**Hand-over note: visit to a regional hospital group**

The logistics manager wants an autonomous delivery robot that takes medicines, samples and papers from pharmacy and laboratory to the wards. Porters now walk these rounds. Similar hospitals would bring us to about 400 robots a year.

**Goods**
- Four separately locked bays, each taking a box 380 deep, 135 wide and 240 mm high.
- Two neighbouring bays must combine for an item 300 wide and 220 mm high.
- 50 kg in all, spread evenly.

**Building**
- At most 600 long, 520 wide and 1,150 mm high; 65 kg empty.
- It turns round in a dead end 800 mm wide.
- 1 m/s on the level.
- Fully loaded it climbs 8 degree ramps, and stands there if power fails.
- It rolls over sills of 20 mm.
- It must notice people and obstacles ahead, low and high.

**Energy**
- 24 V. A ten-hour shift, driving three tenths of the time.
- It recharges within 3 hours at their existing dock, which has two level contact pads 105 and 134 mm above the floor and gives 6 A.

**Daily use**
- Staff use a touchscreen while standing.
- With a dead battery, authorised staff must still reach the goods, and one person must be able to push the robot away.
- Covers take a 100 N push from a hand or a bed, and daily wiping with disinfectant.
- Bays, top and cover seams to IP43.

**Money**
Works cost of EUR 6,500 at most, and no more than EUR 60,000 for all tooling.

**Our means**
We machine, weld, work sheet metal and assemble in house. Castings, forgings, plastics and rubber by any usual process, printed parts, electronics and finishing come from regional suppliers.

# The design

**1. What the ramp and the sill ask**

I take 55 kg empty, so 105 kg or 1,030 N loaded.
- Ramp: 1,030 × sin 8° = 143 N. On two 165 mm tyres that is 143 × 0.0825 / 2 = 5.9 N m each to stand. Rolling resistance of 2% adds 0.9, so climbing takes 6.8 N m.
- Speed: 139 rpm gives 1.2 m/s.
- Shift: 72 W driving and 13 W asleep average 31 W, or 310 Wh in ten hours.

**2. Four bays inside 520 × 1,150 mm**

Four bays side by side need 4 × 135 = 540 mm, which is too wide. Four stacked need 960 mm; over a 200 mm base they pass 1,150 before any floor is added. So I use two tiers of two. Each bay is 425 × 180 × 290 mm, and a 4 mm divider slides out to join a pair.

The doors face the rear. The nose is then free for sensors and charging contacts.

**3. Turning in a dead end**

A car's steered axle cannot turn on the spot. Two wheels driven separately, one at each side at mid-length, can, and the robot sweeps a circle of about 590 mm. Four casters carry the corners.

**4. Grip that grows with the load**

Sprung drive wheels carry a fixed load. At a friction of 0.4 the ramp needs 143 / 0.4 = 358 N on the tyres. Empty, the robot weighs 540 N, so only 182 N would remain for four casters.

Instead each side has a rocker with the drive wheel at its tail and the front caster at its nose. The pivot is 60 mm ahead of the axle. The trailing caster touches the floor 85 mm ahead of the pivot, so the tyre takes 85/145 of the pivot's load. That is about two fifths of the whole weight, empty or full.

- Swing: front casters on a 20 mm sill tilt the rockers 7.9° and the body 1.8° the same way, so 6.1° between them. The stops allow 7°. Tyres on a narrow sill would ask 7.9 + 2.6 = 10.5°; there the rockers meet their stops and the front casters hang for a moment.
- Rocker: milled 6061-T6. If half the loaded weight (515 N) stood on one front caster, 41 mm beyond the root of the 12 × 50 mm arm, the stress would be 21,100 / 1,200 = 18 N/mm².
- Pivot: a 16 mm stainless pin in two acetal bushes 12 long. About 360 N gives 1 N/mm². But the tyre runs 56.5 mm outside the rocker, and its 206 N tilt the pin: 206 × 56.5 / 15 = 776 N more on the outer bush, or 5 N/mm² in all. Whether acetal creeps under that, and needs wider-set bushes, must be worked out.
- A light spring of 42 N keeps the front caster down against the tyre's pull.

**5. Drive within 100 mm**

The battery lies low between the wheels, which leaves 100 mm from the side wall of its cover to each tyre. A coaxial gearmotor of this torque is longer. Hub motors fit: 7 N m rated, 15 peak. Their spring-applied brakes hold 8 N m against the 5.9 needed.

**6. Heavy below, light above**

The base plate is 8 mm steel. The cabin is aluminium sheet of 1.5 and 2 mm between two 3 mm decks. It stands on four 20 mm square spacers. The bays' centre lies between the spacer rows, so the cabin can overhang the lidar slot without a post in front.

**7. Seeing low and high**

A lidar on the roof would miss feet and bed frames. I put it in a slot 45 mm high, centred 238 mm above the floor, where it sees about 235°. One depth camera below it looks 20° up; another under the top rim looks steeply down. Three ultrasonic sensors face forward and two cover the rear corners.

**8. Doors that wrap the corner**

The door skins run round the rear corners, so a hinge at their edge would show and trap dirt. Swan-neck arms pass above and below the opening to a hidden pivot 48 mm ahead of the door's frame.

The gasket presses with about 5 kPa: two strips of 172 × 5 mm give 8.6 N at a mean lever of 86 mm, or 0.7 N m. The worm gearmotor gives 1.2. Its clutch slips at 2.5 N m, so a hand can stop or move the door. A solenoid bolt locks each door.

With no power, a key draws the bolt, and the pull, 104 mm from the hinge, needs about 24 N.

**9. Covers within the tooling limit**

Injection moulds for covers over half a metre long would take most of EUR 60,000. Vacuum forming needs one single-sided tool for each shape, and six shapes give all ten covers. It asks for draft, round edges and openings routed afterwards. Two rails and two square tubes back the flat front panel against a push.

**10. Power that fails safely**

- The 24 V 17 Ah pack holds 408 Wh and feeds a 30 A fuse and the main switch. Its 35 cells of 3.4 Ah, seven in series and five in parallel, fit a case of 220 × 130 × 85 mm.
- The stop button slows the wheels, then cuts the drives and applies the brakes a second later.
- A small standby battery feeds only the brake release, so a dead robot can be pushed.
- Motor leads have a slack loop for the rockers. The supply leads rise to the top on the left and the computers' data lead on the right, in open notches into which they are laid with their plugs on.

**Making, at 400 a year**
- Laser-cut, and folded where needed: steel base plate, mounts, stands and bearers; aluminium decks, cabin and door frames.
- Machined: rockers, columns, pins and door hubs.
- Vacuum formed from ABS: doors, panels, rim and skirts.
- Laser-cut plastic: dividers, black cover sheet, slot liner and screw blocks.
- Moulded, where small: seam strips, contact holder and rubber sills.
- Sintered PA12: corner lenses.
- Bought: hub motors, casters, door drives, bolts, locks, batteries, computers, sensors and screen.

**Assembly**
1. Fit rear casters and rockers to the base plate. Two dowels under each column set the wheel's toe.
2. Add battery, contacts and switches.
3. Fit out the lidar deck on the bench and screw it down.
4. Weld and coat the cabin; hang the doors; add decks, drives and locks.
5. Fit panels, top and screen.
6. Set the cabin on its spacers, plug in the risers and slide on the skirts.

For service the skirts unscrew from below and the top from inside the upper bays.

**Check against the brief**
- Four locked bays and their boxes: met; each door has its own bolt, and the clear opening is 153 × 276, the depth 425 mm.
- Combined bay: met; 335 wide and 258 mm high between the guide rails. A wide box rests on the floor rail and can tip about 6° to one side, and both doors must be open to draw the divider.
- 50 kg: for the drive, see the ramp; met for the casters, which carry about 150 N each on the level, at most (1,030 − 143 / 0.37) / 2 = 322 N on the ramp, and are rated for 490; cabin to be load-tested.
- Size: met; about 514 × 460 × 1,021 mm over cameras and contacts.
- Mass: met; 55 kg.
- Dead end: met; 590 mm.
- Speed: met; 1.2 m/s.
- Ramp: not met in the wet, where no tread is proven yet; met on torque to stand, 5.9 of 8 N m, but not shown to climb steadily: 6.8 of 7 leaves 3% on a mass and a rolling resistance that I assume. The stronger hub motors named below must cover this too. Pulling away at 0.3 m/s² adds 105 × 0.3 = 32 N, so 8.1 N m for a moment, of 15 peak. It needs a friction of about 0.37 loaded, 0.07 more while it pulls away, and 0.40 empty facing downhill, so wet ramps are excluded. But ramps get mopped, and a sliding robot can hurt someone: the tyres need a tread proven to hold there in the wet, loaded and empty. The driver keeps to 0.5 m/s and 0.3 m/s² there, since a loaded robot may lift a caster from about 0.6 m/s².
- Sill: not met from rest; with a run-up, to be tested. The swing is enough for the front casters, but the tyres cross a narrow sill with the rockers on their stops. From rest, 20 mm needs a run-up: the front casters ask 2 × 150 × 1.9 = 570 N, and the motors give 364 N at peak. Question to the buyer: may the sills get wedge strips, or must we work out much larger casters?
- Obstacles: to be tested.
- 24 V: met.
- Shift: met by calculation, 310 of 408 Wh. A 15 Ah pack would hold 360 Wh, and no longer last ten hours once it had aged below about 86% of its capacity; 17 Ah at 80% still holds 326 Wh. That is only 5% to spare, and 72 W looks low: electronics 35, brakes 19 and rolling 21 make 75 W before losses. A larger pack or a lower holding current for the brakes must be worked out, and the 72 and 13 W must still be measured, with the ballast named below on board. Driving without a pause it lasts 408 / 72 = 5.7 hours at most.
- Recharge: 17 Ah / 6 A = 2.8 hours. Asleep, the robot would take 13 / 24 = 0.5 A of that and need 17 / 5.5 = 3.1 hours. So the controller switches the computers and drives off until the pack is full or someone presses the power button; no call reaches the robot meanwhile. The controller itself takes at most 2.5 W or 0.1 A, which makes 17 / 5.9 = 2.9 hours; to be tested with the dock, as a lithium pack takes less current when nearly full, and only 7 minutes are left for that. If its charging curve needs more, a larger pack must stop short of full. Contact heights: met.
- Touchscreen: met; flush in the top at 1,021 mm.
- Dead battery: met on the level by keys, brake release and standby battery; loaded, it rolls at 1,030 × 0.02 = 21 N. On the ramp the push is 143 + 21 = 164 N, and a sill stops it from rest, so how one person moves it there must be worked out with the new stance and casters.
- 100 N on covers: not met. The covers are to be tested, but the empty robot itself may lift a caster from about 50 N at the rim. Twice that could tip it over, so the casters must stand further out and ballast lie low in the base until it stands 100 N there from any side. This asks for stronger hub motors and new sums for rockers, turning circle and shift; whether 600 × 520 mm and 65 kg allow it must still be worked out.
- Disinfectant: to be tested, above all on the acrylic top: alcohol can crack its laser-cut edges, so they must be annealed or the sheet changed.
- IP43: to be tested for bays, top and seams. The base is open below.
- Cost and tooling: not costed, which must be done before release. Formed covers, folded sheet and bought drives serve them.

One more trade-off: with only the upper tier loaded, a brake stop on a grippy floor may lift the rear casters for a moment. They lift about the rocker pivots, as they do under a push from behind, so these must move forward until the rear casters stay down in both cases. Drive wheels and front casters must move forward too, far enough that the tyres keep their two fifths of the weight.

The model that follows has no wider stance, ballast or stronger motors yet, its pivots and wheels are not moved forward, and it has neither a proven tread nor larger casters. Stance, wet grip, sills, pivot bushes and charging must all be settled, and the 72 and 13 W measured, before it is released; larger casters would change the stance again.

design.py (build123d, millimetres) builds the pieces and their assembly, and ends with product, the parts list, where each made piece names the folder of its shop programs. Part 1 of 4:

FILE: design.py
"""Four-bay hospital delivery robot. x is forward, y left, z up; the origin is on the floor between the drive wheels."""

import functools
import math

from build123d import *


# ---------------------------------------------------------------- skin
NOSE, HEIGHT, WALL = 255, 1021, 3
CORNER_HALF, CABIN_HALF, WAIST_HALF, BASE_HALF = 205, 208, 209.5, 230
CORNERS = {1: (157.5, 100), -1: (175, 80)}  # front and rear: x of the centre, radius
SKIRT_Z, SHOULDER_Z, WAIST_Z, BROW_Z, SEAM = 33, (265, 305), 335, 969, 1
SKIRT_DRAFT = 1.1  # each skirt narrows from the side seam
MID_Z = (WAIST_Z + BROW_Z) / 2
CREASE_Y, PANEL_REAR_X = 127.5, -224
SLOT_X, SLOT_Z, ROUTED_R = 44, (215.5, 260.5), 3.2
WINDOW_HALF, WINDOW_FOOT, WINDOW_Z, WINDOW_R = 92, 35, 181, 8
LENS_X, LENS_Y, LENS_Z, LENS_DEPTH = 216, 100, 206, 5
STRIP_SIZE, STRIP_Z, STRIP_LAP, STRIP_WALL = (29, 170), 147, 8, 2
SONAR_SIZE, SONAR_LIP, SONAR_Z, SONAR_TURN = (42, 26), 1, 287, 25
REAR_SONAR_D, REAR_SONAR_Z, REAR_SONAR_TURN = 14, 214, 45
CONTACT_SIZE, CONTACT_Z, CONTACT_DEPTH, CONTACT_PROUD, CONTACT_EDGE, CONTACT_SCREW_Y = (60, 10), (105, 134), 12, 1, 0.8, 20
CONTACT_OPENING, HOLDER_SIZE, HOLDER_WALL, HOLDER_PLAY, HOLDER_SCREW, HOLDER_X = (62, 12), (88, 68), 2.5, 0.4, (38, 28), NOSE - WALL - 0.5
LUG_D, LUG_T, LUG_BARREL, LUG_REACH, LUG_SLOT = 8, 0.8, 4.6, (6.5, 15), (10, 0.3)
HOLDER_DEPTH, HOLDER_Z = HOLDER_X - (NOSE + CONTACT_PROUD - CONTACT_DEPTH) + HOLDER_WALL, sum(CONTACT_Z) / 2
RECESS_TOP, RECESS_FOOT, RECESS_RIDGE, RECESS_DEPTH = (34, 959), (115, 818), (30, 947), 20  # half width, z
CAMERA_EYES, CAMERA_EYE_D, CAMERA_GAP = (-19, 0, 19), 8, 0.6
GRILLE_Y, GRILLE_Z, GRILLE_PITCH, GRILLE_HOLE = 48, 413, 3.8, 1.5
RIM_DRAFT, RIM_FLARE, RIM_R, GLASS_INSET, GLASS_RAMP = 1.3, 0.2, 5, 13, 5
GLASS_T, TAPE_T, TAPE_SIZE, TAPE_R = 2, 1, (476, 376), 90
SCREEN_X, SCREEN_GLASS, SCREEN_BODY, SCREEN_OPENING, SCREEN_R = -125, (162, 246), (148, 232), (150, 234), 4
TAIL_LIGHT_SIZE, TAIL_LIGHT_Z, PORT_AT, PORT_D = (160, 8), 285, (22, 110), 28  # the ports reach main switch and charging socket
BUTTON_HOLE, SWITCH_HOLE, FISHEYE_D, RELEASE_Y, SINK_D = 16.5, 22.5, 14, -78, 6.8
BLOCK_T, BLOCK_SIZE, BLOCK_SCREW_X, FRONT_BLOCK_Y = 15, (22, 40), 240, 90
SKIRT_BLOCK_LENGTH, SKIRT_BLOCK_EDGE, SKIRT_SCREW = 26, 6, {1: (103, 207), -1: (-95, 209)}  # front and rear
RIB_HALF, RIB_Y, RIB_SCREW, PANEL_SCREW_HOLE = 85, 184, (65, 194), 5.5
RAIL_Y, RAIL_T, RAIL_LAP, RAIL_TURN, RAIL_GAP, FRONT_STIFFENER_Z = (119, 126.5), 2, 11, 16.5, 0.3, (540, 720)
CATCH_AT, CATCH_SIZE, CATCH_PLAY, CATCH_MOUTH, STUD_D, STUD_FLANGE = (238, 64), (22, 30), 0.5, 3, 8, (14, 1.5)
STUD_LENGTH = BLOCK_T + CATCH_PLAY + STUD_FLANGE[1]
SEAM_SEAL, SEAM_SEAL_INSET = 3, 0.1  # square sponge, squeezed a third in the waist and brow seams
SILL_Z, SILL_DAM, SILL_SQUEEZE, SILL_EAR_Y = (335, 336), (1.5, 340.3), 0.7, 176  # its top at tail and fascia; the dam's thickness and top

# ---------------------------------------------------------------- chassis
PLATE_Z, PLATE_T, PLATE_INSET, WHEEL_BAY, AXLE_NOTCH, DRAIN_D, DRAIN_AT = 38, 8, 6, (84, 158), (27, 106), 8, (95, 78)
REAR_CASTER_AT, CASTER_D, CASTER_TRAIL, CASTER_HEIGHT, CASTER_STEM, CASTER_ROOM = (-177, 134), 75, 22, 100, 25, 63
MOUNT_T, MOUNT_WIDTH, MOUNT_SHIFT, MOUNT_REACH, MOUNT_CORNER, MOUNT_SCREW, POST_OFFSET, POST_D = 5, 50, 14, 95, 16, (86, 13), 44, 16
DECK_Z, DECK_T, DECK_INSET, SONAR_ROOM = 216, 4, 10, 92
TYRE_D, TYRE_WIDTH, TRACK = 165, 45, 380
AXLE_Z, CAP_SIZE, CAP_SCREW, CAP_PINCH = TYRE_D / 2, (50, 50, 12), (17, 15), 0.5
ROCKER_Y, ROCKER_WIDTH, ROCKER_PIVOT, FRONT_CASTER_X = 133.5, 50, (60, 135), 167
ROCKER_SWING = 7
ROCKER_ENDS, ROCKER_BELLY, ROCKER_TAIL, ROCKER_BOSS, ROCKER_ARM = (-53, 192), (50, 90), (10, 110), (12, 19), (148, 12)  # the boss about the pivot; the arm's root and thickness
ROCKER_R, ROCKER_END_R, ROCKER_WINDOW, ROCKER_WINDOW_R, ROCKER_PLAY = 10, 3, (27, 91), 8.5, 0.2
COLUMN_SIZE, COLUMN_SCREW_X, COLUMN_DOWEL_Y, SEAT_EDGE = (40, 25), 12, 8, 0.5
COLUMN_DOWEL_HOLE, COLUMN_DOWEL_SLOT, PLATE_EDGE = 4.03, (5, 4.05), 0.5  # for dowels ISO 2338 4 m6; the chamfer of the plate's edges
ROCKER_PIN_D, ROCKER_PIN_FIT, ROCKER_PIN_HEAD, ROCKER_PIN_GROOVE = 16, 0.04, (20, 3), (15, 5)
ROCKER_BUSH_D, ROCKER_BUSH_LENGTH, ROCKER_BUSH_FLANGE = 18, 12, (24, 1)  # flanged plain bush 16 x 18 x 12 in an H7 seat
BUSH_PRESS, BUSH_OVERBORE = 0.08, 0.13  # the plastic bushes as sold, over their nominal sizes: an H7 seat closes the bore to E10
SPRING_WIRE, SPRING_D, SPRING_COILS, SPRING_FREE = 2.2, 26, 11, 114  # 1.6 N/mm: 42 N keep a front caster down against the tyre's pull
SPRING_X, SPRING_LAND, SPRING_LAND_Z, SPRING_POCKET, SPIGOT_SIZE = 112, 19, 128, (26.6, 4), (20, 9)
SPRING_Z = SPRING_LAND_Z - SPRING_POCKET[1]
DROOP_STOP_X, DROOP_STOP_SIZE, BUMP_STOP_X, BUMP_STOP_TIP, DECK_POSTS = -42, (20, 25), -20, (14, 10), [(128, 55), (-75, 141)]
BATTERY_SIZE, COVER_T, COVER_PLAY, COVER_HALF, COVER_FOOT, COVER_SCREW = (220, 130, 85), 1.5, 0.5, 80, 88, (60, 79)
BATTERY_PAD_SIZE, BATTERY_PAD_Y, BATTERY_PAD_GAP = (150, 20, 5), 50, 3.5  # two sponge strips, squeezed between the cover and the pack
COVER_HEIGHT = BATTERY_SIZE[2] + BATTERY_PAD_GAP
STAND_T, STAND_FOOT, STAND_KNEE_Z, STAND_WINDOW, STAND_SCREW = 3, (155, 200), 82, (70, 48), (12, 30)
TURNED_EDGE = 0.5

# ---------------------------------------------------------------- hub motor, along its axle from the middle of the tyre
RIM_D, ROTOR_Z, STATOR_D, STATOR_Z, AIR_GAP = 140, (-13, 27), 111, (-8, 16), 0.5
AXLE_Z_ENDS, AXLE_D, AXLE_FLATS, AXLE_FLAT_END, MOTOR_LEAD_D = (-82, 23), 16, 14, -31, 8
BRAKE_D, BRAKE_Z, BRAKE_LEAD = 100, (-30.5, -13.5), (-34, 33)  # the lead leaves behind and above the axle

# ---------------------------------------------------------------- lidar deck
LIDAR_X, LIDAR_PILOT, LIDAR_SCREW, LIDAR_FLANGE = 165, 58, 29, 5
LINER_WALL, LINER_R, LINER_SCREWS = [(44, 222), (118, 42)], 25, [(107, 0), (78, 108), (78, -108)]
BUTTON_ALONG = 70
SPACER_SIDE, SPACER_X, SPACER_Y, TAB_SCREW_DROP = 20, (25, -152), 164, 16
DOWEL_D, DOWEL_LENGTH, DOWEL_PROUD, DOWEL_DEPTH, DOWEL_HOLE, DOWEL_AT = 4, 12, 4, 9, 4.2, (5.5, -5.5)
BEARER_SIZE, BEARER_T, BEARER_LUG, BEARER_Y = (324, 30), 3, (30, 26), SPACER_Y + SPACER_SIDE / 2
BRACKET_T, BRACKET_X, BRACKET_TILT, BRACKET_WIDTH, BRACKET_SCREW = 1.5, (204, 227), 20, 64, (212, 22)
CAMERA_DROP, CAMERA_SIZE, CAMERA_SCREW_Y = 21, (12, 58, 14), 22
DRIVER_AT, DRIVER_SIZE, DRIVER_SCREW = (-15, -72), (150, 97, 31), (69, 38)
NAVIGATOR_AT, NAVIGATOR_SIZE, NAVIGATOR_SCREW = (-5, 78), (130, 84, 34), (59, 32)
IMU_AT, IMU_SCREW_X = (15, 5), 18
STANDBY_AT, STANDBY_SIZE, STANDBY_SCREW = (-160, 126), (76, 46, 48), (34, 17)
POWER_AT, POWER_SIZE, POWER_SCREW = (-172, 0), (110, 200), (50, 95)
BOARD_T, BOARD_R, BOARD_LIFT, BOARD_HOLE = 1.6, 3, 8, 3.2
POWER_PLUGS = {"battery": (33, -87), "switch": (-18, -87), "driver": (33, -65), "contacts": (38.5, -37), "socket": (49.5, -37), "navigator": (46, -20), "button": (38, -10),
               "bus": (46, 13), "right brake": (37, 25), "left brake": (46, 28), "halt": (35, 44), "right sonar": (46, 44), "middle sonar": (46, 59), "left sonar": (46, 74),
               "right lamp": (36, 91), "left lamp": (26, 91), "lower doors": (13, 91), "upper doors": (-2, 91), "stop": (-17, 91), "display": (-32, 91),
               "rear left sonar": (-45, 74), "tail light": (-45, 59), "rear right sonar": (-45, 44), "release": (-45, 30), "standby": (-33, 83)}
DOOR_FEED, DOOR_PLUGS = (27, 0), {"motor": (-8, 42), "sensor": (-28, 29), "bolt": (-28, 13)}  # mirrored for the second door
GROMMET_HOLE, GROMMET_BORE = 24, 19
DECK_GROMMETS = [(-88, 10), (-105, 105), (-105, -105), (72, 10), (-165, -135)]
LAMP_PLUG_AT, LAMP_PLUG_SIZE = (175, 95), (24, 8, 7)

# ---------------------------------------------------------------- cabin
BAY_X, BAY_HALF, LINER_T, PAN_T, PAN_DEPTH, PAN_RELIEF = (-223, 202), 182, 1.5, 2, 18, 4
FLOOR_Z, FLOOR_T, FLOOR_INSET = 331, 3, 3.6
CABIN_REACH, TIER = MID_Z - FLOOR_Z, 316
BAY_FLOOR_Z, BAY_HEIGHT, CEILING_FLANGE = FLOOR_Z + PAN_DEPTH, 290, 12
DOOR_Z, FASCIA_X = (MID_Z - TIER / 2, MID_Z + TIER / 2), BAY_X[0] - LINER_T
OPENING, OPENING_R, FASCIA_EDGE, GASKET_WIDTH, GASKET_T = (335, 276), 8, 0.3, 5, 5
ARM_SLOT_Y, TONGUE_SLOT_Y, SLOT_CLEAR = 88, (20, 68), 2
UPRIGHT_X, UPRIGHT_SIZE, UPRIGHT_SCREW_Y = (-125, 140), (40, 17.5), 193
TOP_WINDOW, TOP_WINDOW_AT, KEY_HOLE_D, KEY_HOLE_AT = (110, 80), (100, 115), 8, (232, CAMERA_SCREW_Y)
SHELF_WIDTH, SHELF_LEG, SHELF_FORK = 60, 25, (44, 28)
RISER_AT, RISER_HOLE, RISER_BORE, RISER_THROAT, FRONT_WAY = (-95, 193), 14, 10, 5, (231, 0)
DIVIDER_T, GUIDE_WALL, GUIDE_BASE, GUIDE_HEIGHT, GUIDE_PLAY, GUIDE_X = 4, 2, 7.5, 16, 0.8, (-213, 199)
DIVIDER_HEIGHT, DIVIDER_NOSE = OPENING[1] - 3, (10, 28)
PILLAR_D, PILLAR_TAP, PLUG_HOLE = 10, 9, 10
PILLAR_AT = [(x, side * y) for x, y in ((-150, 150), (20, 150), (188, 110)) for side in (1, -1)]
DOOR_BOARD_AT, DOOR_BOARD_SIZE, DOOR_BOARD_SCREW = (-125, 0), (70, 100), (30, 45)
DISPLAY_PC_AT, DISPLAY_PC_SIZE, DISPLAY_PC_SCREW = (70, 0), (120, 100, 16), (55, 42)

# ---------------------------------------------------------------- doors
HINGE, DOOR_SWING, DOOR_HEIGHT, DOOR_RIM_X, DOOR_DRAFT, DOOR_EDGE_R = (-180, 172), 105, 314, -228, 3, 4.5
FRAME_T, FRAME_R, FRAME_HALF, FRAME_Y = 4, 5, 153, (5, 175)
NECK_R, NECK_TURN, LEG_TURN, NECK_ROOT, EYE_R = (51, 80), (222, 312), 290, 138, 7
TONGUE_Y, TONGUE_X, SENSOR_AT, DOOR_STOP_D, DOOR_STOP_AT = (24, 60), -198, (-207, 53), 8, (12.5, 346)
BOLT_AT, BOLT_D, BOLT_STROKE, BOLT_SCREW, BOLT_SLOT, BOLT_SLOT_SHIFT = (-208, 34), 6, 6, (14, 6), (9.2, 8), 0.6
PLUNGER_Z, WIPER_HOLE, WIPER_HEIGHT = (-23, -4), 12, 5
TAB_SIZE, TAB_PAD, TAB_DROP = (16, 6, 2), (6, 14), 17  # each bolt's release tab, the pad at its end, and its place below the deck
LOCK_X, LOCK_D, LOCK_FLATS, LOCK_PLAY, LOCK_LENGTH, LOCK_FINGER, KEY_TURN, KEY_PORT_D = -248, 12, 10.5, 0.2, 23, (2.5, 1.5), 90, 12
CAM_WIDTH, CAM_T, CAM_SQUARE, CAM_GAP, CAM_SEAT = 8, 3, 4.6, 0.2, -LOCK_LENGTH - 1.5
LOCK_Y, LOCK_Z = BOLT_AT[1], FLOOR_Z - FLOOR_T - TAB_DROP + CAM_GAP + CAM_WIDTH / 2  # each lock lies square over its tab
LOCK_BRACKET_T, LOCK_BRACKET_FOOT, LOCK_EAR, LOCK_SCREW, RIM_FITTING_Z = 2, 14, 22, (-237, 14), 2 * MID_Z - LOCK_Z
PULL_Y, PULL_SIZE, PULL_R, PULL_DEPTH = 68, (30, 80), 6, 15
STIFFENER_Y, STIFFENER_SIDE, STIFFENER_WALL, STIFFENER_R, STIFFENER_LENGTH = (28, 108), 20, 2, 3, 260
SHAFT_D, SHAFT_LENGTH, SHAFT_FLAT, GEARBOX_SCREWS = 6, 14, 2.5, [(x, y) for x in (-9, 24) for y in (-9, 9)]
DOOR_HUB_D, DOOR_HUB_EDGE, JOURNAL_D, JOURNAL_FIT, SPIGOT_PRESS, SET_SCREW_Z, SET_SCREW_WAY = 14, 0.4, 10, 0.04, 0.05, 11, 5
HUB_BUSH_D, HUB_BUSH_FLANGE, CLIP_GROOVE = 12, (15, 1), (9.6, 1.1)  # groove for a circlip DIN 471 10
MOTOR_PLATE_T, CLIP_ROOM, MOTOR_PLATE_SCREWS = 3, 17, [(-20, 0), (40, 17), (40, -17)]
ARM_LIFT = DOOR_Z[0] - FRAME_HALF - FLOOR_Z + FLOOR_T  # from a deck's outer face to the door's arm
PIN_D, PIN_PRESS, PIN_LENGTH, PIN_HEAD, BUSH_BORE, BUSH_D, PIVOT_SIZE, PIVOT_SCREW_X = 6.01, 0.03, 19, (10, 1.5), 6, 8, (40, 16, 8), 13
DOOR_HUB_FOOT, DOOR_HUB_BORE = 0.5, SHAFT_LENGTH + 1  # above the gearbox's face
DOOR_HUB_STEPS = [(JOURNAL_D - JOURNAL_FIT, MOTOR_PLATE_T + FLOOR_T + HUB_BUSH_FLANGE[1]), (DOOR_HUB_D, MOTOR_PLATE_T + ARM_LIFT),
                  (BUSH_D + SPIGOT_PRESS, MOTOR_PLATE_T + ARM_LIFT + FRAME_T)]

# ---------------------------------------------------------------- threads and holes
PITCH = {3: 0.5, 4: 0.7, 5: 0.8, 6: 1, 8: 1.25}
CLEAR = {3: 3.4, 4: 4.5, 5: 5.5, 6: 6.6, 8: 9, 10: 11}
SENSOR_THREAD = (8, 1)
END_TAP, CAP_TAP, PIVOT_TAP, CONTACT_TAP = 14, 12, 9, 7.2
INSERT_HOLE, CLINCH_HOLE, SUNK = 5, 6.4, 0.04
BOND, SEAL_T, SEAL_FREE = 0.15, 1.55, 2  # a glue line; a sealing washer, squeezed and free
UP = (Align.CENTER, Align.CENTER, Align.MIN)
DOWN = (Align.CENTER, Align.CENTER, Align.MAX)


def pair(x, y):
    return [(x, y), (x, -y)]


def four(x, y):
    return pair(x, y) + pair(-x, y)


def about(centre, points):
    return [(centre[0] + x, centre[1] + y) for x, y in points]


def polar(radius, degrees):
    return radius * math.cos(math.radians(degrees)), radius * math.sin(math.radians(degrees))


def rocked(x, z, degrees):
    """Where a point of a rocker stands when its nose is raised."""
    c, s = polar(1, degrees)
    x, z = x - ROCKER_PIVOT[0], z - ROCKER_PIVOT[1]
    return ROCKER_PIVOT[0] + x * c - z * s, ROCKER_PIVOT[1] + x * s + z * c


def across(x):
    """The plane square to the travel at x; its axes are y and z."""
    return Plane.YZ.offset(x)


def corner(way, side, turn, z):
    """The plane that touches a corner of the skin, turn degrees round from the nose or tail; its normal points out."""
    x, radius = CORNERS[way]
    c, s = polar(1, turn)
    return Plane((way * (x + radius * c), side * (CORNER_HALF - radius + radius * s), z), (-side * s, way * c, 0), (way * c, side * s, 0))


def seen_from_above(places, points):
    return [tuple((place * Pos(*at)).position)[:2] for place in places for at in points]


MOUNT_PLACES = [Pos(*at) * Rot(Z=turn) for at, turn in zip(pair(*REAR_CASTER_AT), (45, 135))]  # y points out of the corner
MOUNT_SCREWS, MOUNT_POSTS = about((0, -MOUNT_SHIFT), four(*MOUNT_SCREW)), [(way * POST_OFFSET, -MOUNT_SHIFT) for way in (1, -1)]
POST_AT = [max(seen_from_above([place], MOUNT_POSTS), key=lambda at: abs(at[1])) for place in MOUNT_PLACES]
MOUNT_SCREW_AT = seen_from_above(MOUNT_PLACES, MOUNT_SCREWS)
STAND_SCREWS = about((sum(STAND_FOOT) / 2, 0), four(*STAND_SCREW))
STAND_SCREW_AT = [(way * x, y) for way in (1, -1) for x, y in STAND_SCREWS]
DECK_POST_AT = [at for post in DECK_POSTS for at in pair(*post)]
COLUMN_AT = pair(ROCKER_PIVOT[0], ROCKER_Y)
COLUMN_SCREWS, COLUMN_DOWELS = [(COLUMN_SCREW_X, 0), (-COLUMN_SCREW_X, 0)], pair(0, COLUMN_DOWEL_Y)
COLUMN_SCREW_AT, COLUMN_DOWEL_AT = ([at for column in COLUMN_AT for at in about(column, points)] for points in (COLUMN_SCREWS, COLUMN_DOWELS))
COLUMN_HOLE_AT, COLUMN_SLOT_AT = (pair(ROCKER_PIVOT[0], ROCKER_Y + way * COLUMN_DOWEL_Y) for way in (1, -1))  # the outer and the inner dowels
PLATE_TAPS = {6: MOUNT_SCREW_AT + pair(DROOP_STOP_X, ROCKER_Y), 5: STAND_SCREW_AT, 4: four(*COVER_SCREW)}
SPACER_AT = [at for x in SPACER_X for at in pair(x, SPACER_Y)]
SPACERS = [Pos(x, y, DECK_Z) * Rot(Z=0 if y > 0 else 180) for x, y in SPACER_AT]
DOWEL_HOLE_AT = seen_from_above(SPACERS, [DOWEL_AT])
UPRIGHT_SCREW_AT = [at for x in UPRIGHT_X for at in pair(x, UPRIGHT_SCREW_Y)]
SKIRT_SCREW_AT = [at for way in (1, -1) for at in [*pair(*SKIRT_SCREW[way]), (way * BLOCK_SCREW_X, 0)]]
PLATE_CLEAR = {6: DECK_POST_AT + COLUMN_SCREW_AT, 4: SKIRT_SCREW_AT}
PANEL_SCREW_AT = four(*RIB_SCREW) + pair(BLOCK_SCREW_X, FRONT_BLOCK_Y)
MOTOR_PLATE_SCREW_AT = [(HINGE[0] + y, side * (HINGE[1] - x)) for side in (1, -1) for x, y in MOTOR_PLATE_SCREWS]
BOLT_SCREW_AT = [at for bolt in pair(*BOLT_AT) for at in about(bolt, pair(*BOLT_SCREW))]
POWER_HOLES, DOOR_BOARD_HOLES = four(*POWER_SCREW) + [(POWER_SCREW[0], 0), (-POWER_SCREW[0], 0)], four(*DOOR_BOARD_SCREW)
CASE_SCREW_AT = about(DRIVER_AT, four(*DRIVER_SCREW)) + about(NAVIGATOR_AT, four(*NAVIGATOR_SCREW)) + about(STANDBY_AT, four(*STANDBY_SCREW))
IMU_SCREW_AT, DISPLAY_SCREW_AT = about(IMU_AT, [(IMU_SCREW_X, 0), (-IMU_SCREW_X, 0)]), about(DISPLAY_PC_AT, four(*DISPLAY_PC_SCREW))
DECK_TAPS = {4: LINER_SCREWS + CASE_SCREW_AT + pair(SPRING_X, ROCKER_Y),
             3: about((LIDAR_X, 0), four(LIDAR_SCREW, LIDAR_SCREW)) + pair(*BRACKET_SCREW) + about(POWER_AT, POWER_HOLES) + IMU_SCREW_AT}
DOOR_DECK_TAPS = MOTOR_PLATE_SCREW_AT + BOLT_SCREW_AT + pair(*LOCK_SCREW) + about(DOOR_BOARD_AT, DOOR_BOARD_HOLES)  # M3
CONTACT_TAP_AT = [(-CONTACT_SCREW_Y, 0), (0, 0), (CONTACT_SCREW_Y, 0)]  # the middle one takes the lead's lug
HOLDER_SCREW_AT = about((0, HOLDER_Z), four(*HOLDER_SCREW))
SWITCH_AT, SOCKET_AT = (-PORT_AT[0], PORT_AT[1]), PORT_AT  # y and z
GRILLE = [(0, 0)] + [polar(ring * GRILLE_PITCH, k * 60 / ring) for ring in range(1, 5) for k in range(6 * ring)]
SONAR_PLANES = [corner(1, -1, SONAR_TURN, SONAR_Z), across(NOSE).shift_origin((NOSE, 0, SONAR_Z)), corner(1, 1, SONAR_TURN, SONAR_Z)]
REAR_SONAR_PLANES = [corner(-1, side, REAR_SONAR_TURN, REAR_SONAR_Z) for side in (1, -1)]
RIM_BACK, (RIM_OUT, RIM_UP) = (RIM_FITTING_Z - BROW_Z - SEAM) * math.tan(math.radians(RIM_DRAFT)) - RIM_FLARE, polar(1, RIM_DRAFT)
STOP_PLANE = Plane((0, CABIN_HALF - RIM_BACK, RIM_FITTING_Z), (-1, 0, 0), (0, RIM_OUT, RIM_UP))
FISHEYE_PLANE, RELEASE_PLANE, *RIM_KEY_PLANES = (Plane((RIM_BACK - NOSE, y, RIM_FITTING_Z), (0, 1, 0), (-RIM_OUT, 0, RIM_UP)) for y in (0, RELEASE_Y, -LOCK_Y, LOCK_Y))
SKIRT_KEY_PLANES = [Plane((-NOSE, y, LOCK_Z), (0, -1, 0), (-1, 0, 0)) for y in (LOCK_Y, -LOCK_Y)]
CEILING = Plane((NOSE - RECESS_DEPTH / 2, 0, (RECESS_TOP[1] + RECESS_RIDGE[1]) / 2), (RECESS_DEPTH, 0, RECESS_TOP[1] - RECESS_RIDGE[1]),
                (RECESS_TOP[1] - RECESS_RIDGE[1], 0, -RECESS_DEPTH))
BRACKET_FACE = Plane((BRACKET_X[1] + polar(CAMERA_DROP, BRACKET_TILT)[1], 0, DECK_Z - DECK_T - BRACKET_T / 2 - polar(CAMERA_DROP, BRACKET_TILT)[0]),
                     (polar(1, BRACKET_TILT)[1], 0, -polar(1, BRACKET_TILT)[0]), (polar(1, BRACKET_TILT)[0], 0, polar(1, BRACKET_TILT)[1])).offset(BRACKET_T / 2)
SHELF_FACE = CEILING.offset(-WALL - CAMERA_GAP - CAMERA_SIZE[2])
STAND_X = HOLDER_X - HOLDER_WALL  # the stands' outer face
LINER_WAY = (Vector(LINER_WALL[1]) - Vector(LINER_WALL[0])).normalized()
BUTTON_PLANE = Plane((LINER_WALL[0][0] + BUTTON_ALONG * LINER_WAY.X, -LINER_WALL[0][1] - BUTTON_ALONG * LINER_WAY.Y, sum(SLOT_Z) / 2),
                     (LINER_WAY.X, -LINER_WAY.Y, 0), (-LINER_WAY.Y, -LINER_WAY.X, 0)).offset(WALL / 2)


# ================================================================ outlines and features that several pieces share
def end_edges(way, half, inset, draft=0):
    """The front or rear half of the plan: a crowned side, a corner and a flat end, mirrored about the centre line."""
    x, radius = CORNERS[way]
    y, radius, top, lean = CORNER_HALF - radius, radius - inset, half - inset, math.radians(draft)
    run, rise = x * math.cos(lean) + (top - y) * math.sin(lean), (top - y) * math.cos(lean) - x * math.sin(lean)
    first, last = lean + 2 * math.atan((rise - radius) / run), math.asin(min((NOSE - inset - x) / radius, 1))
    a, b, c = (Vector(way * (x + radius * math.sin(turn)), y + radius * math.cos(turn)) for turn in (first, (first + last) / 2, last))
    left = [Edge.make_tangent_arc((0, top), (way * math.cos(lean), -math.sin(lean)), a), Edge.make_three_point_arc(a, b, c)]
    return [*left, Edge.make_line(c, (c.X, -c.Y)), *(edge.mirror(Plane.XZ) for edge in left[::-1])]


def plan(half, inset, z=0, draft=0):
    """The whole plan of the skin at that half width, inset all round, lying at z."""
    face = Face(Wire(end_edges(1, half, inset, draft) + end_edges(-1, half, inset, draft)))
    return Pos(Z=z) * (face if face.normal_at().Z > 0 else -face)


def prism(half, inset, z0, z1, draft=0):
    return Solid.extrude(plan(half, inset, z0, draft), (0, 0, z1 - z0))


def base_band(outer, inner, z0, z1):
    """What lies between two insets of the skirt, below its shoulder."""
    return prism(BASE_HALF, outer, z0, z1, SKIRT_DRAFT).cut(prism(BASE_HALF, inner, z0 - 1, z1 + 1, SKIRT_DRAFT))


@functools.cache
def skirt_body(way, inset, z0, z1, past=20):
    """The front or rear of the base: upright over the wheels, then a shoulder that blends in to the waist. It runs on past the seam."""
    (low, high), swell, rows = SHOULDER_Z, BASE_HALF - WAIST_HALF, []
    for k in range(9):
        s = k / 8
        slope = math.atan(swell * 6 * s * (1 - s) / (high - low))
        half = BASE_HALF - swell * s * s * (3 - 2 * s) + inset * (1 - math.cos(slope))
        top, flare = half - inset, past * math.tan(math.radians(SKIRT_DRAFT))
        back = [(0, -top), (-way * past, -top - flare), (-way * past, top + flare), (0, top)]
        wire = Wire(end_edges(way, half, inset, SKIRT_DRAFT) + [Edge.make_line(a, b) for a, b in zip(back, back[1:])])
        rows.append(Pos(Z=low + s * (high - low) - inset * math.sin(slope)) * wire)
    return Solid.make_loft(rows).fuse(Solid.extrude(Face(rows[0]), (0, 0, z0 - low)), Solid.extrude(Face(rows[-1]), (0, 0, z1 - high)))


@functools.cache
def rim_body(inset, z0):
    """The top rim, outside (inset 0) or inside: a drafted wall, a round edge and the sunk bed of the glass."""
    top, slope = HEIGHT - inset, math.tan(math.radians(RIM_DRAFT))
    bed = GLASS_INSET - inset * math.tan(math.atan(WALL / GLASS_RAMP) / 2)
    with BuildPart() as body:
        loft([plan(CABIN_HALF, inset - RIM_FLARE + (z - BROW_Z - SEAM) * slope, z) for z in (z0, top)])
        fillet(body.faces().sort_by(Axis.Z)[-1].edges(), RIM_R - inset)
        loft([plan(CABIN_HALF, bed, top - WALL), plan(CABIN_HALF, bed - GLASS_RAMP * 1.2, top + WALL * 0.2)], mode=Mode.SUBTRACT)
        fillet(body.faces().filter_by(Axis.Z).sort_by(Axis.Z)[1].edges(), WALL + inset)
    return body.part


@functools.cache
def recess_body():
    """The wedge that is sunk into the front panel to clear the upper camera's view; it runs on outward."""
    ridge = [Vector(NOSE - RECESS_DEPTH, side * RECESS_RIDGE[0], RECESS_RIDGE[1]) for side in (1, -1)]
    mouth = [deep + (Vector(NOSE, math.copysign(y, deep.Y), z) - deep) * 1.5 for deep in ridge for y, z in (RECESS_TOP, RECESS_FOOT)]
    sides = [(ridge[0], *mouth[:2]), (ridge[1], *mouth[2:]), (*ridge, mouth[2], mouth[0]), (*ridge, mouth[3], mouth[1]), (*mouth[:2], mouth[3], mouth[2])]
    wedge = Solid(Shell([Face(Wire.make_polygon(side)) for side in sides])).fix()
    return wedge.fillet(WALL, wedge.edges().filter_by_position(Axis.X, 0, NOSE))


@functools.cache
def door_body(inset, rim):
    """A door's pan, outside (inset 0) or inside: the rear of the cabinet with drafted returns on three sides."""
    slope = math.tan(math.radians(DOOR_DRAFT))
    with BuildPart() as body:
        for x in (rim, -NOSE - 1):
            edge = inset + (DOOR_RIM_X - x) * slope
            with BuildSketch(across(x)):
                with Locations((SEAM + edge, 0)):
                    Rectangle(CABIN_HALF, DOOR_HEIGHT - 2 * edge, align=(Align.MIN, Align.CENTER))
        loft()
        add(prism(CABIN_HALF, inset, -DOOR_HEIGHT, DOOR_HEIGHT), mode=Mode.INTERSECT)
        fillet([e for e in body.edges() if e.center().X < rim - 1 and (abs(e.center().Z) > FRAME_HALF - 1 or e.center().Y < FRAME_Y[0] + 1)], DOOR_EDGE_R - inset)
    return body.part


def folded(points, t, radius):
    """The section of a strip of thickness t, folded along a centre line with that inside radius."""
    points = [Vector(p) for p in points]
    ways = [(b - a).normalized() for a, b in zip(points, points[1:])]
    ways = [ways[0], *ways, ways[-1]]
    mitres = [Vector(-a.Y - b.Y, a.X + b.X) * (t / 2 / (1 + a.dot(b))) for a, b in zip(ways, ways[1:])]
    face = Face(Wire.make_polygon([p - m for p, m in zip(points, mitres)] + [p + m for p, m in zip(points, mitres)][::-1]))
    for p, m, a, b in list(zip(points, mitres, ways, ways[1:]))[1:-1]:
        for side in (1, -1):
            face = face.fillet_2d(radius + t * (side * a.cross(b).Z < 0), [face.vertices().sort_by_distance(p + m * side)[0]])
    return face


def flange(root, out, turn, width, height, t, radius=None):
    """A square flange; its inside radius is t unless given. root: the middle of the bend's start on the sheet's outer face; height: overall."""
    radius = radius or t
    section = folded([(0, t / 2), (radius + t / 2 + 1e-9, t / 2), (radius + t / 2 + 1e-9, height)], t, radius - 1e-9)
    plane = Plane(root, out, Vector(out).cross(Vector(turn))).offset(-width / 2)
    return Solid.extrude(plane * section, plane.z_dir * width)


def stepped(start, steps, edge=TURNED_EDGE, bore=False):
    """(radius, z) along turned steps (diameter, z of its end), with every outer corner chamfered."""
    sign, points = -1 if bore else 1, []
    for k, (d, end) in enumerate(steps):
        before, after = (j < 0 or j == len(steps) or sign * (d - steps[j][0]) > 0 for j in (k - 1, k + 1))
        cut = [abs(d - steps[j][0]) / 2 if 0 <= j < len(steps) and abs(d - steps[j][0]) < 2.2 * edge else edge for j in (k - 1, k + 1)]
        points += [(d / 2 - sign * cut[0], start), (d / 2, start + cut[0])] if before else [(d / 2, start)]
        points += [(d / 2, end - cut[1]), (d / 2 - sign * cut[1], end)] if after else [(d / 2, end)]
        start = end
    return [p for k, p in enumerate(points) if not k or math.dist(p, points[k - 1]) > 1e-6]


def section(points):
    """A half section (radius, z), ready to revolve about z."""
    return Face(Wire.make_polygon([(r, 0, z) for r, z in points]))


def solid_section(points):
    return section([(0, points[0][1]), *points, (0, points[-1][1])])


def drill_point(d):
    return d / 2 / math.tan(math.radians(59))


def pilot_depth(size, depth):
    return depth + 3 * PITCH[size]


def drilled(d, depth):
    """A blind hole from z = 0 down, with the drill's point."""
    return Solid.revolve(section([(0, 0), (d / 2, 0), (d / 2, -depth), (0, -depth - drill_point(d))]), 360, Axis.Z)


def tapped(size, depth):
    """A blind tapped hole from z = 0 down, with its pilot."""
    core, pilot = size - PITCH[size], pilot_depth(size, depth)
    return Solid.revolve(section([(0, 0), (size / 2, 0), (size / 2, -depth), (core / 2, -depth), (core / 2, -pilot), (0, -pilot - drill_point(core))]), 360, Axis.Z)


def holes(d, points):
    """Round holes in the sketch that is being drawn."""
    with Locations(*points):
        Circle(d / 2, mode=Mode.SUBTRACT)


def window_outline(inset=0, top=SLOT_Z[0]):
    """The trapezoid under the lidar slot, in y and z."""
    half = WINDOW_FOOT + (WINDOW_HALF - WINDOW_FOOT) * (top - WINDOW_Z) / (SLOT_Z[0] - WINDOW_Z)
    face = Face(Wire.make_polygon([(WINDOW_FOOT, WINDOW_Z + inset), (half, top + inset), (-half, top + inset), (-WINDOW_FOOT, WINDOW_Z + inset)]))
    return face.fillet_2d(WINDOW_R, face.vertices().group_by(Axis.Y)[0])


def liner_line(back=0, beyond=0):
    """The centre line of the slot's rear wall, moved back, and drawn on beyond its ends."""
    start, knee = Vector(LINER_WALL[0]) - LINER_WAY * beyond, Vector(LINER_WALL[1])
    start += Vector(LINER_WAY.Y, -LINER_WAY.X) * back
    knee = start + LINER_WAY * ((knee.X - back - start.X) / LINER_WAY.X)
    return [(start.X, start.Y), (knee.X, knee.Y), (knee.X, -knee.Y), (start.X, -start.Y)]


# ================================================================ skin
def skirt_shell(way):
    with BuildPart() as shell:
        add(skirt_body(way, 0, SKIRT_Z, WAIST_Z - SEAM))
        add(skirt_body(way, WALL, SKIRT_Z - 10, WAIST_Z + 10), mode=Mode.SUBTRACT)
        split(bisect_by=across(way * SEAM / 2), keep=Keep.TOP if way > 0 else Keep.BOTTOM)
        with BuildSketch(Plane.XZ), Locations((0, STRIP_Z)):
            SlotOverall(STRIP_SIZE[1], STRIP_SIZE[0], rotation=90)
        extrude(amount=NOSE, both=True, mode=Mode.SUBTRACT)
    return shell.part


def make_front_skirt():
    with BuildPart() as skirt:
        add(skirt_shell(1))
        with BuildSketch(Plane.XZ), Locations((SLOT_X, SLOT_Z[0])):
            RectangleRounded(NOSE, SLOT_Z[1] - SLOT_Z[0], ROUTED_R, align=Align.MIN)
        extrude(amount=NOSE, both=True, mode=Mode.SUBTRACT)
        for side in (1, -1):
            add(lens_room(side, 0, SLOT_Z[1] - LENS_Z), mode=Mode.SUBTRACT)
        with BuildSketch(across(NOSE)):
            add(window_outline(top=SLOT_Z[0] + 1))
            with Locations(*[(0, z) for z in CONTACT_Z]):
                SlotOverall(*CONTACT_OPENING)
        with BuildSketch(*SONAR_PLANES):
            SlotOverall(*SONAR_SIZE)
        extrude(amount=4 * WALL, both=True, mode=Mode.SUBTRACT)
    return skirt.part


def lens_room(side, gap, height):
    """The notch of a corner light: it ends square to the nose at one end, and square to the side at the other."""
    with BuildPart() as room:
        with BuildSketch(across(LENS_X - 10)), Locations((side * (LENS_Y + gap + 60), LENS_Z + height / 2)):
            RectangleRounded(120, height, ROUTED_R)
        extrude(amount=60)
        with BuildSketch(Plane.XZ), Locations((LENS_X + gap + 30, LENS_Z + height / 2)):
            RectangleRounded(60, height, ROUTED_R)
        extrude(amount=NOSE, both=True, mode=Mode.INTERSECT)
    return room.part


def make_rear_skirt():
    with BuildPart() as skirt:
        add(skirt_shell(-1))
        with BuildSketch(across(-NOSE)):
            with Locations((0, TAIL_LIGHT_Z)):
                SlotOverall(*TAIL_LIGHT_SIZE)
            with Locations(SWITCH_AT, SOCKET_AT):
                Circle(PORT_D / 2)
        with BuildSketch(*SKIRT_KEY_PLANES):
            Circle(KEY_PORT_D / 2)
        with BuildSketch(*REAR_SONAR_PLANES):
            Circle(REAR_SONAR_D / 2)
        extrude(amount=2 * WALL, both=True, mode=Mode.SUBTRACT)
    return skirt.part


def strip_layer(beyond, outer, inner):
    """The seam strip's outline, grown all round, between two insets of the skirt."""
    with BuildPart() as layer:
        with BuildSketch(Plane.XZ), Locations((0, STRIP_Z)):
            SlotOverall(STRIP_SIZE[1] + 2 * beyond, STRIP_SIZE[0] + 2 * beyond, rotation=90)
        extrude(amount=-NOSE)
        add(base_band(outer, inner, SKIRT_Z, SHOULDER_Z[0]), mode=Mode.INTERSECT)
    return layer.part


def strip_hollow():
    hollow = strip_layer(-SEAM / 2 - STRIP_WALL, STRIP_WALL + 0.2, WALL + STRIP_WALL + 1)
    return hollow.fillet(0.6, [e for e in hollow.edges() if e.bounding_box().min.Y > BASE_HALF - WALL and abs(e.center().X) > 1])


def make_seam_strip():
    with BuildPart() as strip:
        add(strip_layer(-SEAM / 2, 0, WALL + 1))
        add(strip_layer(STRIP_LAP, WALL + BOND, WALL + STRIP_WALL))
        fillet(strip.edges(Select.NEW), 0.5)
        add(strip_hollow(), mode=Mode.SUBTRACT)
    return strip.part


def make_corner_lens():
    with BuildPart() as lens:
        add(lens_room(1, 0.3, SLOT_Z[0] - LENS_Z))
        add(base_band(0, LENS_DEPTH, SKIRT_Z, SHOULDER_Z[0]), mode=Mode.INTERSECT)
    return lens.part


def make_camera_window():
    with BuildPart() as window:
        extrude(across(NOSE - WALL) * window_outline(BOND), amount=WALL, dir=(1, 0, 0))
    return window.part


def make_side_panel():
    reach = BROW_Z - SEAM - MID_Z
    with BuildPart() as panel:
        add(prism(CABIN_HALF, 0, -reach, reach))
        add(prism(CABIN_HALF, WALL, -reach - 1, reach + 1), mode=Mode.SUBTRACT)
        split(bisect_by=Plane.XZ.offset(-CREASE_Y - SEAM / 2), keep=Keep.BOTTOM)
        split(bisect_by=across(PANEL_REAR_X))
    return panel.part


def make_front_panel():
    with BuildPart() as panel:
        with BuildSketch(across(NOSE - WALL)), Locations((0, MID_Z)):
            Rectangle(2 * CREASE_Y - SEAM, BROW_Z - WAIST_Z - 2 * SEAM)
        extrude(amount=WALL)
        add(recess_body().offset_3d([], WALL).split(across(NOSE - WALL / 2), Keep.BOTTOM))
        add(recess_body(), mode=Mode.SUBTRACT)
        with BuildSketch(across(NOSE)), Locations((GRILLE_Y, GRILLE_Z), (-GRILLE_Y, GRILLE_Z)), Locations(*GRILLE):
            Circle(GRILLE_HOLE / 2)
        with BuildSketch(CEILING), Locations(*[(0, y) for y in CAMERA_EYES]):
            Circle(CAMERA_EYE_D / 2)
        extrude(amount=WALL + 1, both=True, mode=Mode.SUBTRACT)
    return panel.part


PANEL_BACK, PANEL_REACH, FRONT_STIFFENER_LENGTH = NOSE - WALL - BOND, BROW_Z - SEAM - MID_Z, 2 * (RAIL_Y[0] - BOND)


def rail_outline():
    """A web that reaches back to the cabin's wall, a foot on the front panel, and a lap that closes the crease from behind."""
    (web, knee), t, back = RAIL_Y, RAIL_T, BAY_X[1] + LINER_T + RAIL_GAP
    tip = about((PANEL_BACK, knee), [polar(RAIL_LAP, 90 + RAIL_TURN)])[0]
    return [(back, web), (PANEL_BACK, web), (PANEL_BACK, knee), tip, *about(tip, [polar(-t, RAIL_TURN)]),
            (PANEL_BACK - t, knee - t * math.tan(math.radians(RAIL_TURN / 2))), (PANEL_BACK - t, web + t), (back, web + t)]


def make_front_rail():
    with BuildPart() as rail:
        with BuildSketch():
            Polygon(*rail_outline(), align=None)
        extrude(amount=PANEL_REACH, both=True)
    return rail.part


def square_tube(length):
    with BuildPart() as tube:
        with BuildSketch():
            RectangleRounded(STIFFENER_SIDE, STIFFENER_SIDE, STIFFENER_R)
            offset(amount=-STIFFENER_WALL, mode=Mode.SUBTRACT)
        extrude(amount=length / 2, both=True)
    return tube.part


def make_front_stiffener():
    return square_tube(FRONT_STIFFENER_LENGTH)


RIM_HOLES = [(STOP_PLANE, BUTTON_HOLE), (RELEASE_PLANE, BUTTON_HOLE), (FISHEYE_PLANE, FISHEYE_D), *((plane, KEY_PORT_D) for plane in RIM_KEY_PLANES)]


def make_top_rim():
    with BuildPart() as rim:
        add(rim_body(0, BROW_Z + SEAM))
        add(rim_body(WALL, BROW_Z - 10), mode=Mode.SUBTRACT)
        with BuildSketch(Plane.XY.offset(HEIGHT - WALL)), Locations((SCREEN_X, 0)):
            RectangleRounded(*SCREEN_OPENING, SCREEN_R)
        for plane, d in RIM_HOLES:
            with BuildSketch(plane):
                Circle(d / 2)
        extrude(amount=WALL + 1, both=True, mode=Mode.SUBTRACT)
        with Locations(*[(x, y, HEIGHT - WALL) for x, y in PILLAR_AT]):
            CounterSinkHole(CLEAR[3] / 2, SINK_D / 2, WALL + 1, 90)
    return rim.part


def make_top_glass():
    with BuildPart() as glass:
        with BuildSketch(Plane.XY.offset(HEIGHT - GLASS_T)):
            add(plan(CABIN_HALF, GLASS_INSET + 0.5))
            with Locations((SCREEN_X, 0)):
                RectangleRounded(SCREEN_GLASS[0] + 1, SCREEN_GLASS[1] + 1, 6.5, mode=Mode.SUBTRACT)
        extrude(amount=GLASS_T)
    return glass.part


def make_top_tape():
    with BuildPart() as tape:
        with BuildSketch(Plane.XY.offset(HEIGHT - WALL)):
            RectangleRounded(*TAPE_SIZE, TAPE_R)
            with Locations((SCREEN_X, 0)):
                RectangleRounded(*SCREEN_OPENING, SCREEN_R, mode=Mode.SUBTRACT)
        extrude(amount=TAPE_T)
    return tape.part


def make_panel_block():
    """Blocks and ribs are bonded to their skins in a jig that holds them by their inserts."""
    with BuildPart() as block:
        with BuildSketch():
            with Locations((PANEL_BACK - BLOCK_SCREW_X, 0)):
                Rectangle(*BLOCK_SIZE, align=(Align.MAX, Align.CENTER))
            holes(INSERT_HOLE, [(0, 0)])
        extrude(amount=BLOCK_T / 2, both=True)
    return block.part


def make_panel_rib():
    with BuildPart() as rib:
        with BuildSketch():
            with Locations((0, RIB_Y)):
                Rectangle(2 * RIB_HALF, 40, align=(Align.CENTER, Align.MIN))
            add(plan(CABIN_HALF, WALL + BOND), mode=Mode.INTERSECT)
            holes(INSERT_HOLE, four(*RIB_SCREW)[::2])
        extrude(amount=BLOCK_T / 2, both=True)
    return rib.part


def skirt_block(way):
    with BuildPart() as block:
        with BuildSketch():
            with Locations(SKIRT_SCREW[way]), Locations((0, -SKIRT_BLOCK_EDGE)):
                Rectangle(SKIRT_BLOCK_LENGTH, 40, align=(Align.CENTER, Align.MIN))
            add(plan(BASE_HALF, WALL + BOND, draft=SKIRT_DRAFT), mode=Mode.INTERSECT)
            holes(INSERT_HOLE, [SKIRT_SCREW[way]])
        extrude(amount=BLOCK_T / 2, both=True)
    return block.part


def make_front_skirt_block():
    return skirt_block(1)


def make_rear_skirt_block():
    return skirt_block(-1)


def make_skirt_catch():
    """A fork at a skirt's top edge; it slides on to a stud under the floor deck, whose axis is at the origin."""
    back, slot = PANEL_BACK - CATCH_AT[0], STUD_D + CATCH_PLAY
    with BuildPart() as catch:
        with BuildSketch() as outline:
            with Locations((back, 0)):
                Rectangle(*CATCH_SIZE, align=(Align.MAX, Align.CENTER))
            with Locations((-CATCH_SIZE[0] / 2, 0)):
                SlotCenterToCenter(CATCH_SIZE[0], slot, mode=Mode.SUBTRACT)
            chamfer(outline.vertices().group_by(Axis.X)[0].filter_by_position(Axis.Y, -slot, slot), CATCH_MOUTH)
        extrude(amount=BLOCK_T / 2, both=True)
    return catch.part

def make_sill_seal():
    """It roofs the gap between floor deck and skirt under the doors: its top falls outward, and a dam stands in front of the fascia. Turned over, it closes the gap above the doors."""
    (low, high), (dam, crest), lap = SILL_Z, SILL_DAM, WAIST_Z - SEAM - SILL_SQUEEZE
    with BuildPart() as seal:
        with BuildSketch(Plane.XY.offset(lap)):
            add(plan(CABIN_HALF, SEAM_SEAL_INSET))
        extrude(amount=high - lap)
        chamfer(seal.edges().group_by(Axis.Z)[0], SILL_SQUEEZE)  # the skirt's edge slides in under its lap
        split(bisect_by=across(FASCIA_X), keep=Keep.BOTTOM)
        with BuildSketch(Plane.XY.offset(FLOOR_Z)):
            add(plan(CABIN_HALF, SEAM_SEAL_INSET + SEAM_SEAL))
            split(bisect_by=across(BAY_X[0] + SEAM_SEAL), keep=Keep.BOTTOM)
            for x, half in ((FASCIA_X, SILL_EAR_Y), (BAY_X[0], BAY_HALF + LINER_T)):  # an ear reaches round the end of each cabin wall
                with Locations((x, 0)):
                    Rectangle(2 * SEAM_SEAL, 2 * half, align=(Align.MIN, Align.CENTER), mode=Mode.SUBTRACT)
        extrude(amount=high - FLOOR_Z)
        split(bisect_by=Plane((FASCIA_X - dam, 0, high), z_dir=(low - high, 0, NOSE + FASCIA_X - dam)), keep=Keep.BOTTOM)
        with Locations((FASCIA_X, 0, high)):
            Box(dam, 2 * (BAY_HALF + LINER_T), crest - high, align=(Align.MAX, Align.CENTER, Align.MIN))
    return seal.part


def make_charging_contact():
    """Its face is at z = 0 and its length along x."""
    with BuildPart() as contact:
        with BuildSketch():
            SlotOverall(*CONTACT_SIZE)
        extrude(amount=-CONTACT_DEPTH)
        chamfer(contact.faces().sort_by(Axis.Z)[-1].edges(), CONTACT_EDGE)
        with Locations(*[Pos(x, 0, -CONTACT_DEPTH) * Rot(X=180) for x, _ in CONTACT_TAP_AT]):
            add(tapped(4, CONTACT_TAP), mode=Mode.SUBTRACT)
    return contact.part


def contact_cups(beyond, depth):
    """Drafted obrounds round both contacts, from the holder's face."""
    with BuildPart() as cups:
        with BuildSketch(across(HOLDER_X)), Locations(*[(0, z) for z in CONTACT_Z]):
            SlotOverall(CONTACT_SIZE[0] + 2 * beyond, CONTACT_SIZE[1] + 2 * beyond)
        extrude(amount=depth, dir=(-1, 0, 0), taper=1)
    return cups.part


def make_contact_holder():
    """Its flange lies on the contact stand. A slot across the back of each cup lets a ring terminal lie flat on the brass."""
    with BuildPart() as holder:
        with BuildSketch(across(HOLDER_X)), Locations((0, HOLDER_Z)):
            RectangleRounded(*HOLDER_SIZE, 6)
        extrude(amount=-HOLDER_WALL)
        add(contact_cups(HOLDER_PLAY + HOLDER_WALL, HOLDER_DEPTH))
        fillet([e for wire in holder.faces().filter_by(Axis.X).sort_by(Axis.X)[-2].inner_wires() for e in wire.edges()], 1)
        add(contact_cups(HOLDER_PLAY, HOLDER_DEPTH - HOLDER_WALL), mode=Mode.SUBTRACT)
        with BuildSketch(across(HOLDER_X - HOLDER_DEPTH)), Locations(*[(0, z) for z in CONTACT_Z]):
            Rectangle(LUG_SLOT[0], 2 * CONTACT_SIZE[1])
            with Locations((CONTACT_SCREW_Y, 0), (-CONTACT_SCREW_Y, 0)):
                Circle(CLEAR[4] / 2)
        extrude(amount=HOLDER_WALL + LUG_SLOT[1], mode=Mode.SUBTRACT)
        with Locations(across(HOLDER_X)), Locations(*HOLDER_SCREW_AT):
            CounterSinkHole(CLEAR[3] / 2, SINK_D / 2, HOLDER_WALL, 90)
    return holder.part


def liner_outline(lip):
    """The slot's floor or ceiling: out to the skirt in front, and lip behind the rear wall's centre line."""
    with BuildSketch() as outline:
        add(plan(BASE_HALF, WALL + 0.5, draft=SKIRT_DRAFT))
        with Locations((SLOT_X - 6, 0)):
            Rectangle(NOSE, 2 * NOSE, align=(Align.MIN, Align.CENTER), mode=Mode.INTERSECT)
        Polygon(*liner_line(lip, 60)[::-1], align=None, mode=Mode.SUBTRACT)
    return outline.sketch


def make_slot_floor():
    with BuildPart() as floor:
        with BuildSketch(Plane.XY.offset(DECK_Z)):
            add(liner_outline(18))
            holes(LIDAR_PILOT, [(LIDAR_X, 0)])
            holes(12, DECK_POST_AT[:2] + COLUMN_SCREW_AT[::2])
            holes(CLEAR[4], LINER_SCREWS)
        extrude(amount=WALL)
    return floor.part


def make_slot_ceiling():
    with BuildPart() as ceiling:
        with BuildSketch(Plane.XY.offset(sum(SLOT_Z) - DECK_Z)):
            add(liner_outline(4))
        extrude(amount=-WALL)
    return ceiling.part


def make_slot_wall():
    with BuildPart() as wall:
        extrude(Pos(Z=DECK_Z + WALL) * folded(liner_line(), WALL, LINER_R), amount=sum(SLOT_Z) - 2 * DECK_Z - 2 * WALL, dir=(0, 0, 1))
        with BuildSketch(BUTTON_PLANE):
            Circle(BUTTON_HOLE / 2)
        extrude(amount=-WALL, mode=Mode.SUBTRACT)
    return wall.part


# ================================================================ chassis
def base_plate_outline():
    swept = [rocked(FRONT_CASTER_X, CASTER_D / 2, way * ROCKER_SWING)[0] for way in (1, -1)]  # a front caster swings to and fro with its rocker
    corners = MOUNT_PLACES + [Pos(x, side * ROCKER_Y) * Rot(Z=45 * side - 90) for x in swept for side in (1, -1)]
    with BuildSketch(Plane.XY.offset(PLATE_Z)) as outline:
        add(plan(BASE_HALF, PLATE_INSET, draft=SKIRT_DRAFT))
        with Locations(*pair(0, WHEEL_BAY[1] + 50)):
            RectangleRounded(2 * WHEEL_BAY[0], 100, 8, mode=Mode.SUBTRACT)
        with Locations(*pair(0, AXLE_NOTCH[1] + 50)):  # a wheel is unclamped from below
            RectangleRounded(2 * AXLE_NOTCH[0], 100, 6, mode=Mode.SUBTRACT)
        with Locations(*pair(sum(swept) / 2, ROCKER_Y - CASTER_ROOM / 2)):
            Rectangle(swept[0] - swept[1], CASTER_ROOM, mode=Mode.SUBTRACT)
        with Locations(*[place * Pos(0, CASTER_ROOM) for place in corners]):
            SlotCenterToCenter(2 * CASTER_ROOM, 2 * CASTER_ROOM, rotation=90, mode=Mode.SUBTRACT)
        fillet(outline.vertices(Select.LAST).filter_by(lambda v: v.distance_to(plan(BASE_HALF, PLATE_INSET, draft=SKIRT_DRAFT).outer_wire()) < 0.01), 4)
        holes(DRAIN_D, four(*DRAIN_AT))
    return outline.sketch


def make_base_plate():
    """A column's outer dowel places it, in a reamed hole. The inner one sets the toe, in a slot that points at that hole and so takes up the scatter of their distance."""
    with BuildPart() as plate:
        extrude(base_plate_outline(), amount=-PLATE_T)
        chamfer(plate.faces().filter_by(Axis.Z).edges(), PLATE_EDGE)
        with BuildSketch(Plane.XY.offset(PLATE_Z)):
            with Locations(*COLUMN_HOLE_AT):
                Circle(COLUMN_DOWEL_HOLE / 2)
            with Locations(*COLUMN_SLOT_AT):
                SlotOverall(*COLUMN_DOWEL_SLOT, rotation=90)
        extrude(amount=-PLATE_T, mode=Mode.SUBTRACT)
        chamfer(plate.edges(Select.LAST).filter_by(Plane.XY), PLATE_EDGE)
        for size, points in PLATE_TAPS.items():  # they end open in the underside, and are countersunk there
            with Locations(*[Pos(x, y, PLATE_Z - PLATE_T) * Rot(X=180) for x, y in points]):
                CounterSinkHole(size / 2, size / 2 + PLATE_EDGE, PLATE_T, 90)
        for size, points in PLATE_CLEAR.items():
            with Locations(*[(x, y, PLATE_Z) for x, y in points]):
                Hole(CLEAR[size] / 2, PLATE_T)
    return plate.part


def make_caster_mount():
    """A hat across a rear corner. The caster stands out of its middle, as near the skirt as it can swivel."""
    leg, top, foot = CASTER_ROOM + MOUNT_T / 2, CASTER_HEIGHT + MOUNT_T / 2, PLATE_Z + MOUNT_T / 2
    with BuildPart() as mount:
        hat = folded([(-MOUNT_REACH, foot), (-leg, foot), (-leg, top), (leg, top), (leg, foot), (MOUNT_REACH, foot)], MOUNT_T, MOUNT_T)
        extrude(Plane.XZ.offset(MOUNT_SHIFT) * hat, amount=MOUNT_WIDTH / 2, both=True)
        with Locations((0, 0, top)):
            Cylinder(MOUNT_WIDTH / 2, MOUNT_T)
        fillet([e for e in mount.edges().filter_by(Axis.Z) if abs(e.center().X) > MOUNT_REACH - 1], MOUNT_CORNER)
        with BuildSketch():
            Circle(CLEAR[10] / 2)
            with Locations(*MOUNT_POSTS, *MOUNT_SCREWS):
                Circle(CLEAR[6] / 2)
        extrude(amount=2 * CASTER_HEIGHT, mode=Mode.SUBTRACT)
    return mount.part


POST_LENGTH = DECK_Z - DECK_T - CASTER_HEIGHT - MOUNT_T
PILLAR_LENGTH = HEIGHT - 2 * WALL - MID_Z - CABIN_REACH - FLOOR_T
COLUMN_LENGTH = DECK_Z - DECK_T - PLATE_Z
SPACER_LENGTH = FLOOR_Z - FLOOR_T - DECK_Z


def tapped_bar(d, length, size=6, depth=END_TAP):
    with BuildPart() as bar:
        revolve(solid_section(stepped(0, [(d, length)])), Axis.Z)
        with Locations(Pos(Z=length), Rot(X=180)):
            add(tapped(size, depth), mode=Mode.SUBTRACT)
    return bar.part


def make_post():
    return tapped_bar(POST_D, POST_LENGTH)


def make_pillar():
    return tapped_bar(PILLAR_D, PILLAR_LENGTH, 3, PILLAR_TAP)


def make_deck_post():
    return tapped_bar(POST_D, COLUMN_LENGTH)


def make_spring():
    with BuildPart() as spring:
        Cylinder(SPRING_D / 2, DECK_Z - DECK_T - SPRING_Z, align=UP)
        Hole(SPRING_D / 2 - SPRING_WIRE)
    return spring.part


CLAMP_Z, BOSS_Z, ARM_Z = AXLE_Z - AXLE_FLATS / 2 + CAP_PINCH, ROCKER_PIVOT[1] + ROCKER_BOSS[1], CASTER_HEIGHT + ROCKER_ARM[1]
CHANNEL_DEPTH, CHANNEL_WIDTH, WINDOW_WIDTH = AXLE_FLATS - CAP_PINCH, AXLE_D + 0.2, COLUMN_SIZE[1] + 2 * ROCKER_BUSH_FLANGE[1] + ROCKER_PLAY
CHEEK_Y = (ROCKER_WIDTH + WINDOW_WIDTH) / 4
ROCKER_UNDERSIDE = [(ROCKER_ENDS[0], CLAMP_Z), (ROCKER_BELLY[0], CLAMP_Z), (ROCKER_BELLY[1], CASTER_HEIGHT), (ROCKER_ENDS[1], CASTER_HEIGHT)]
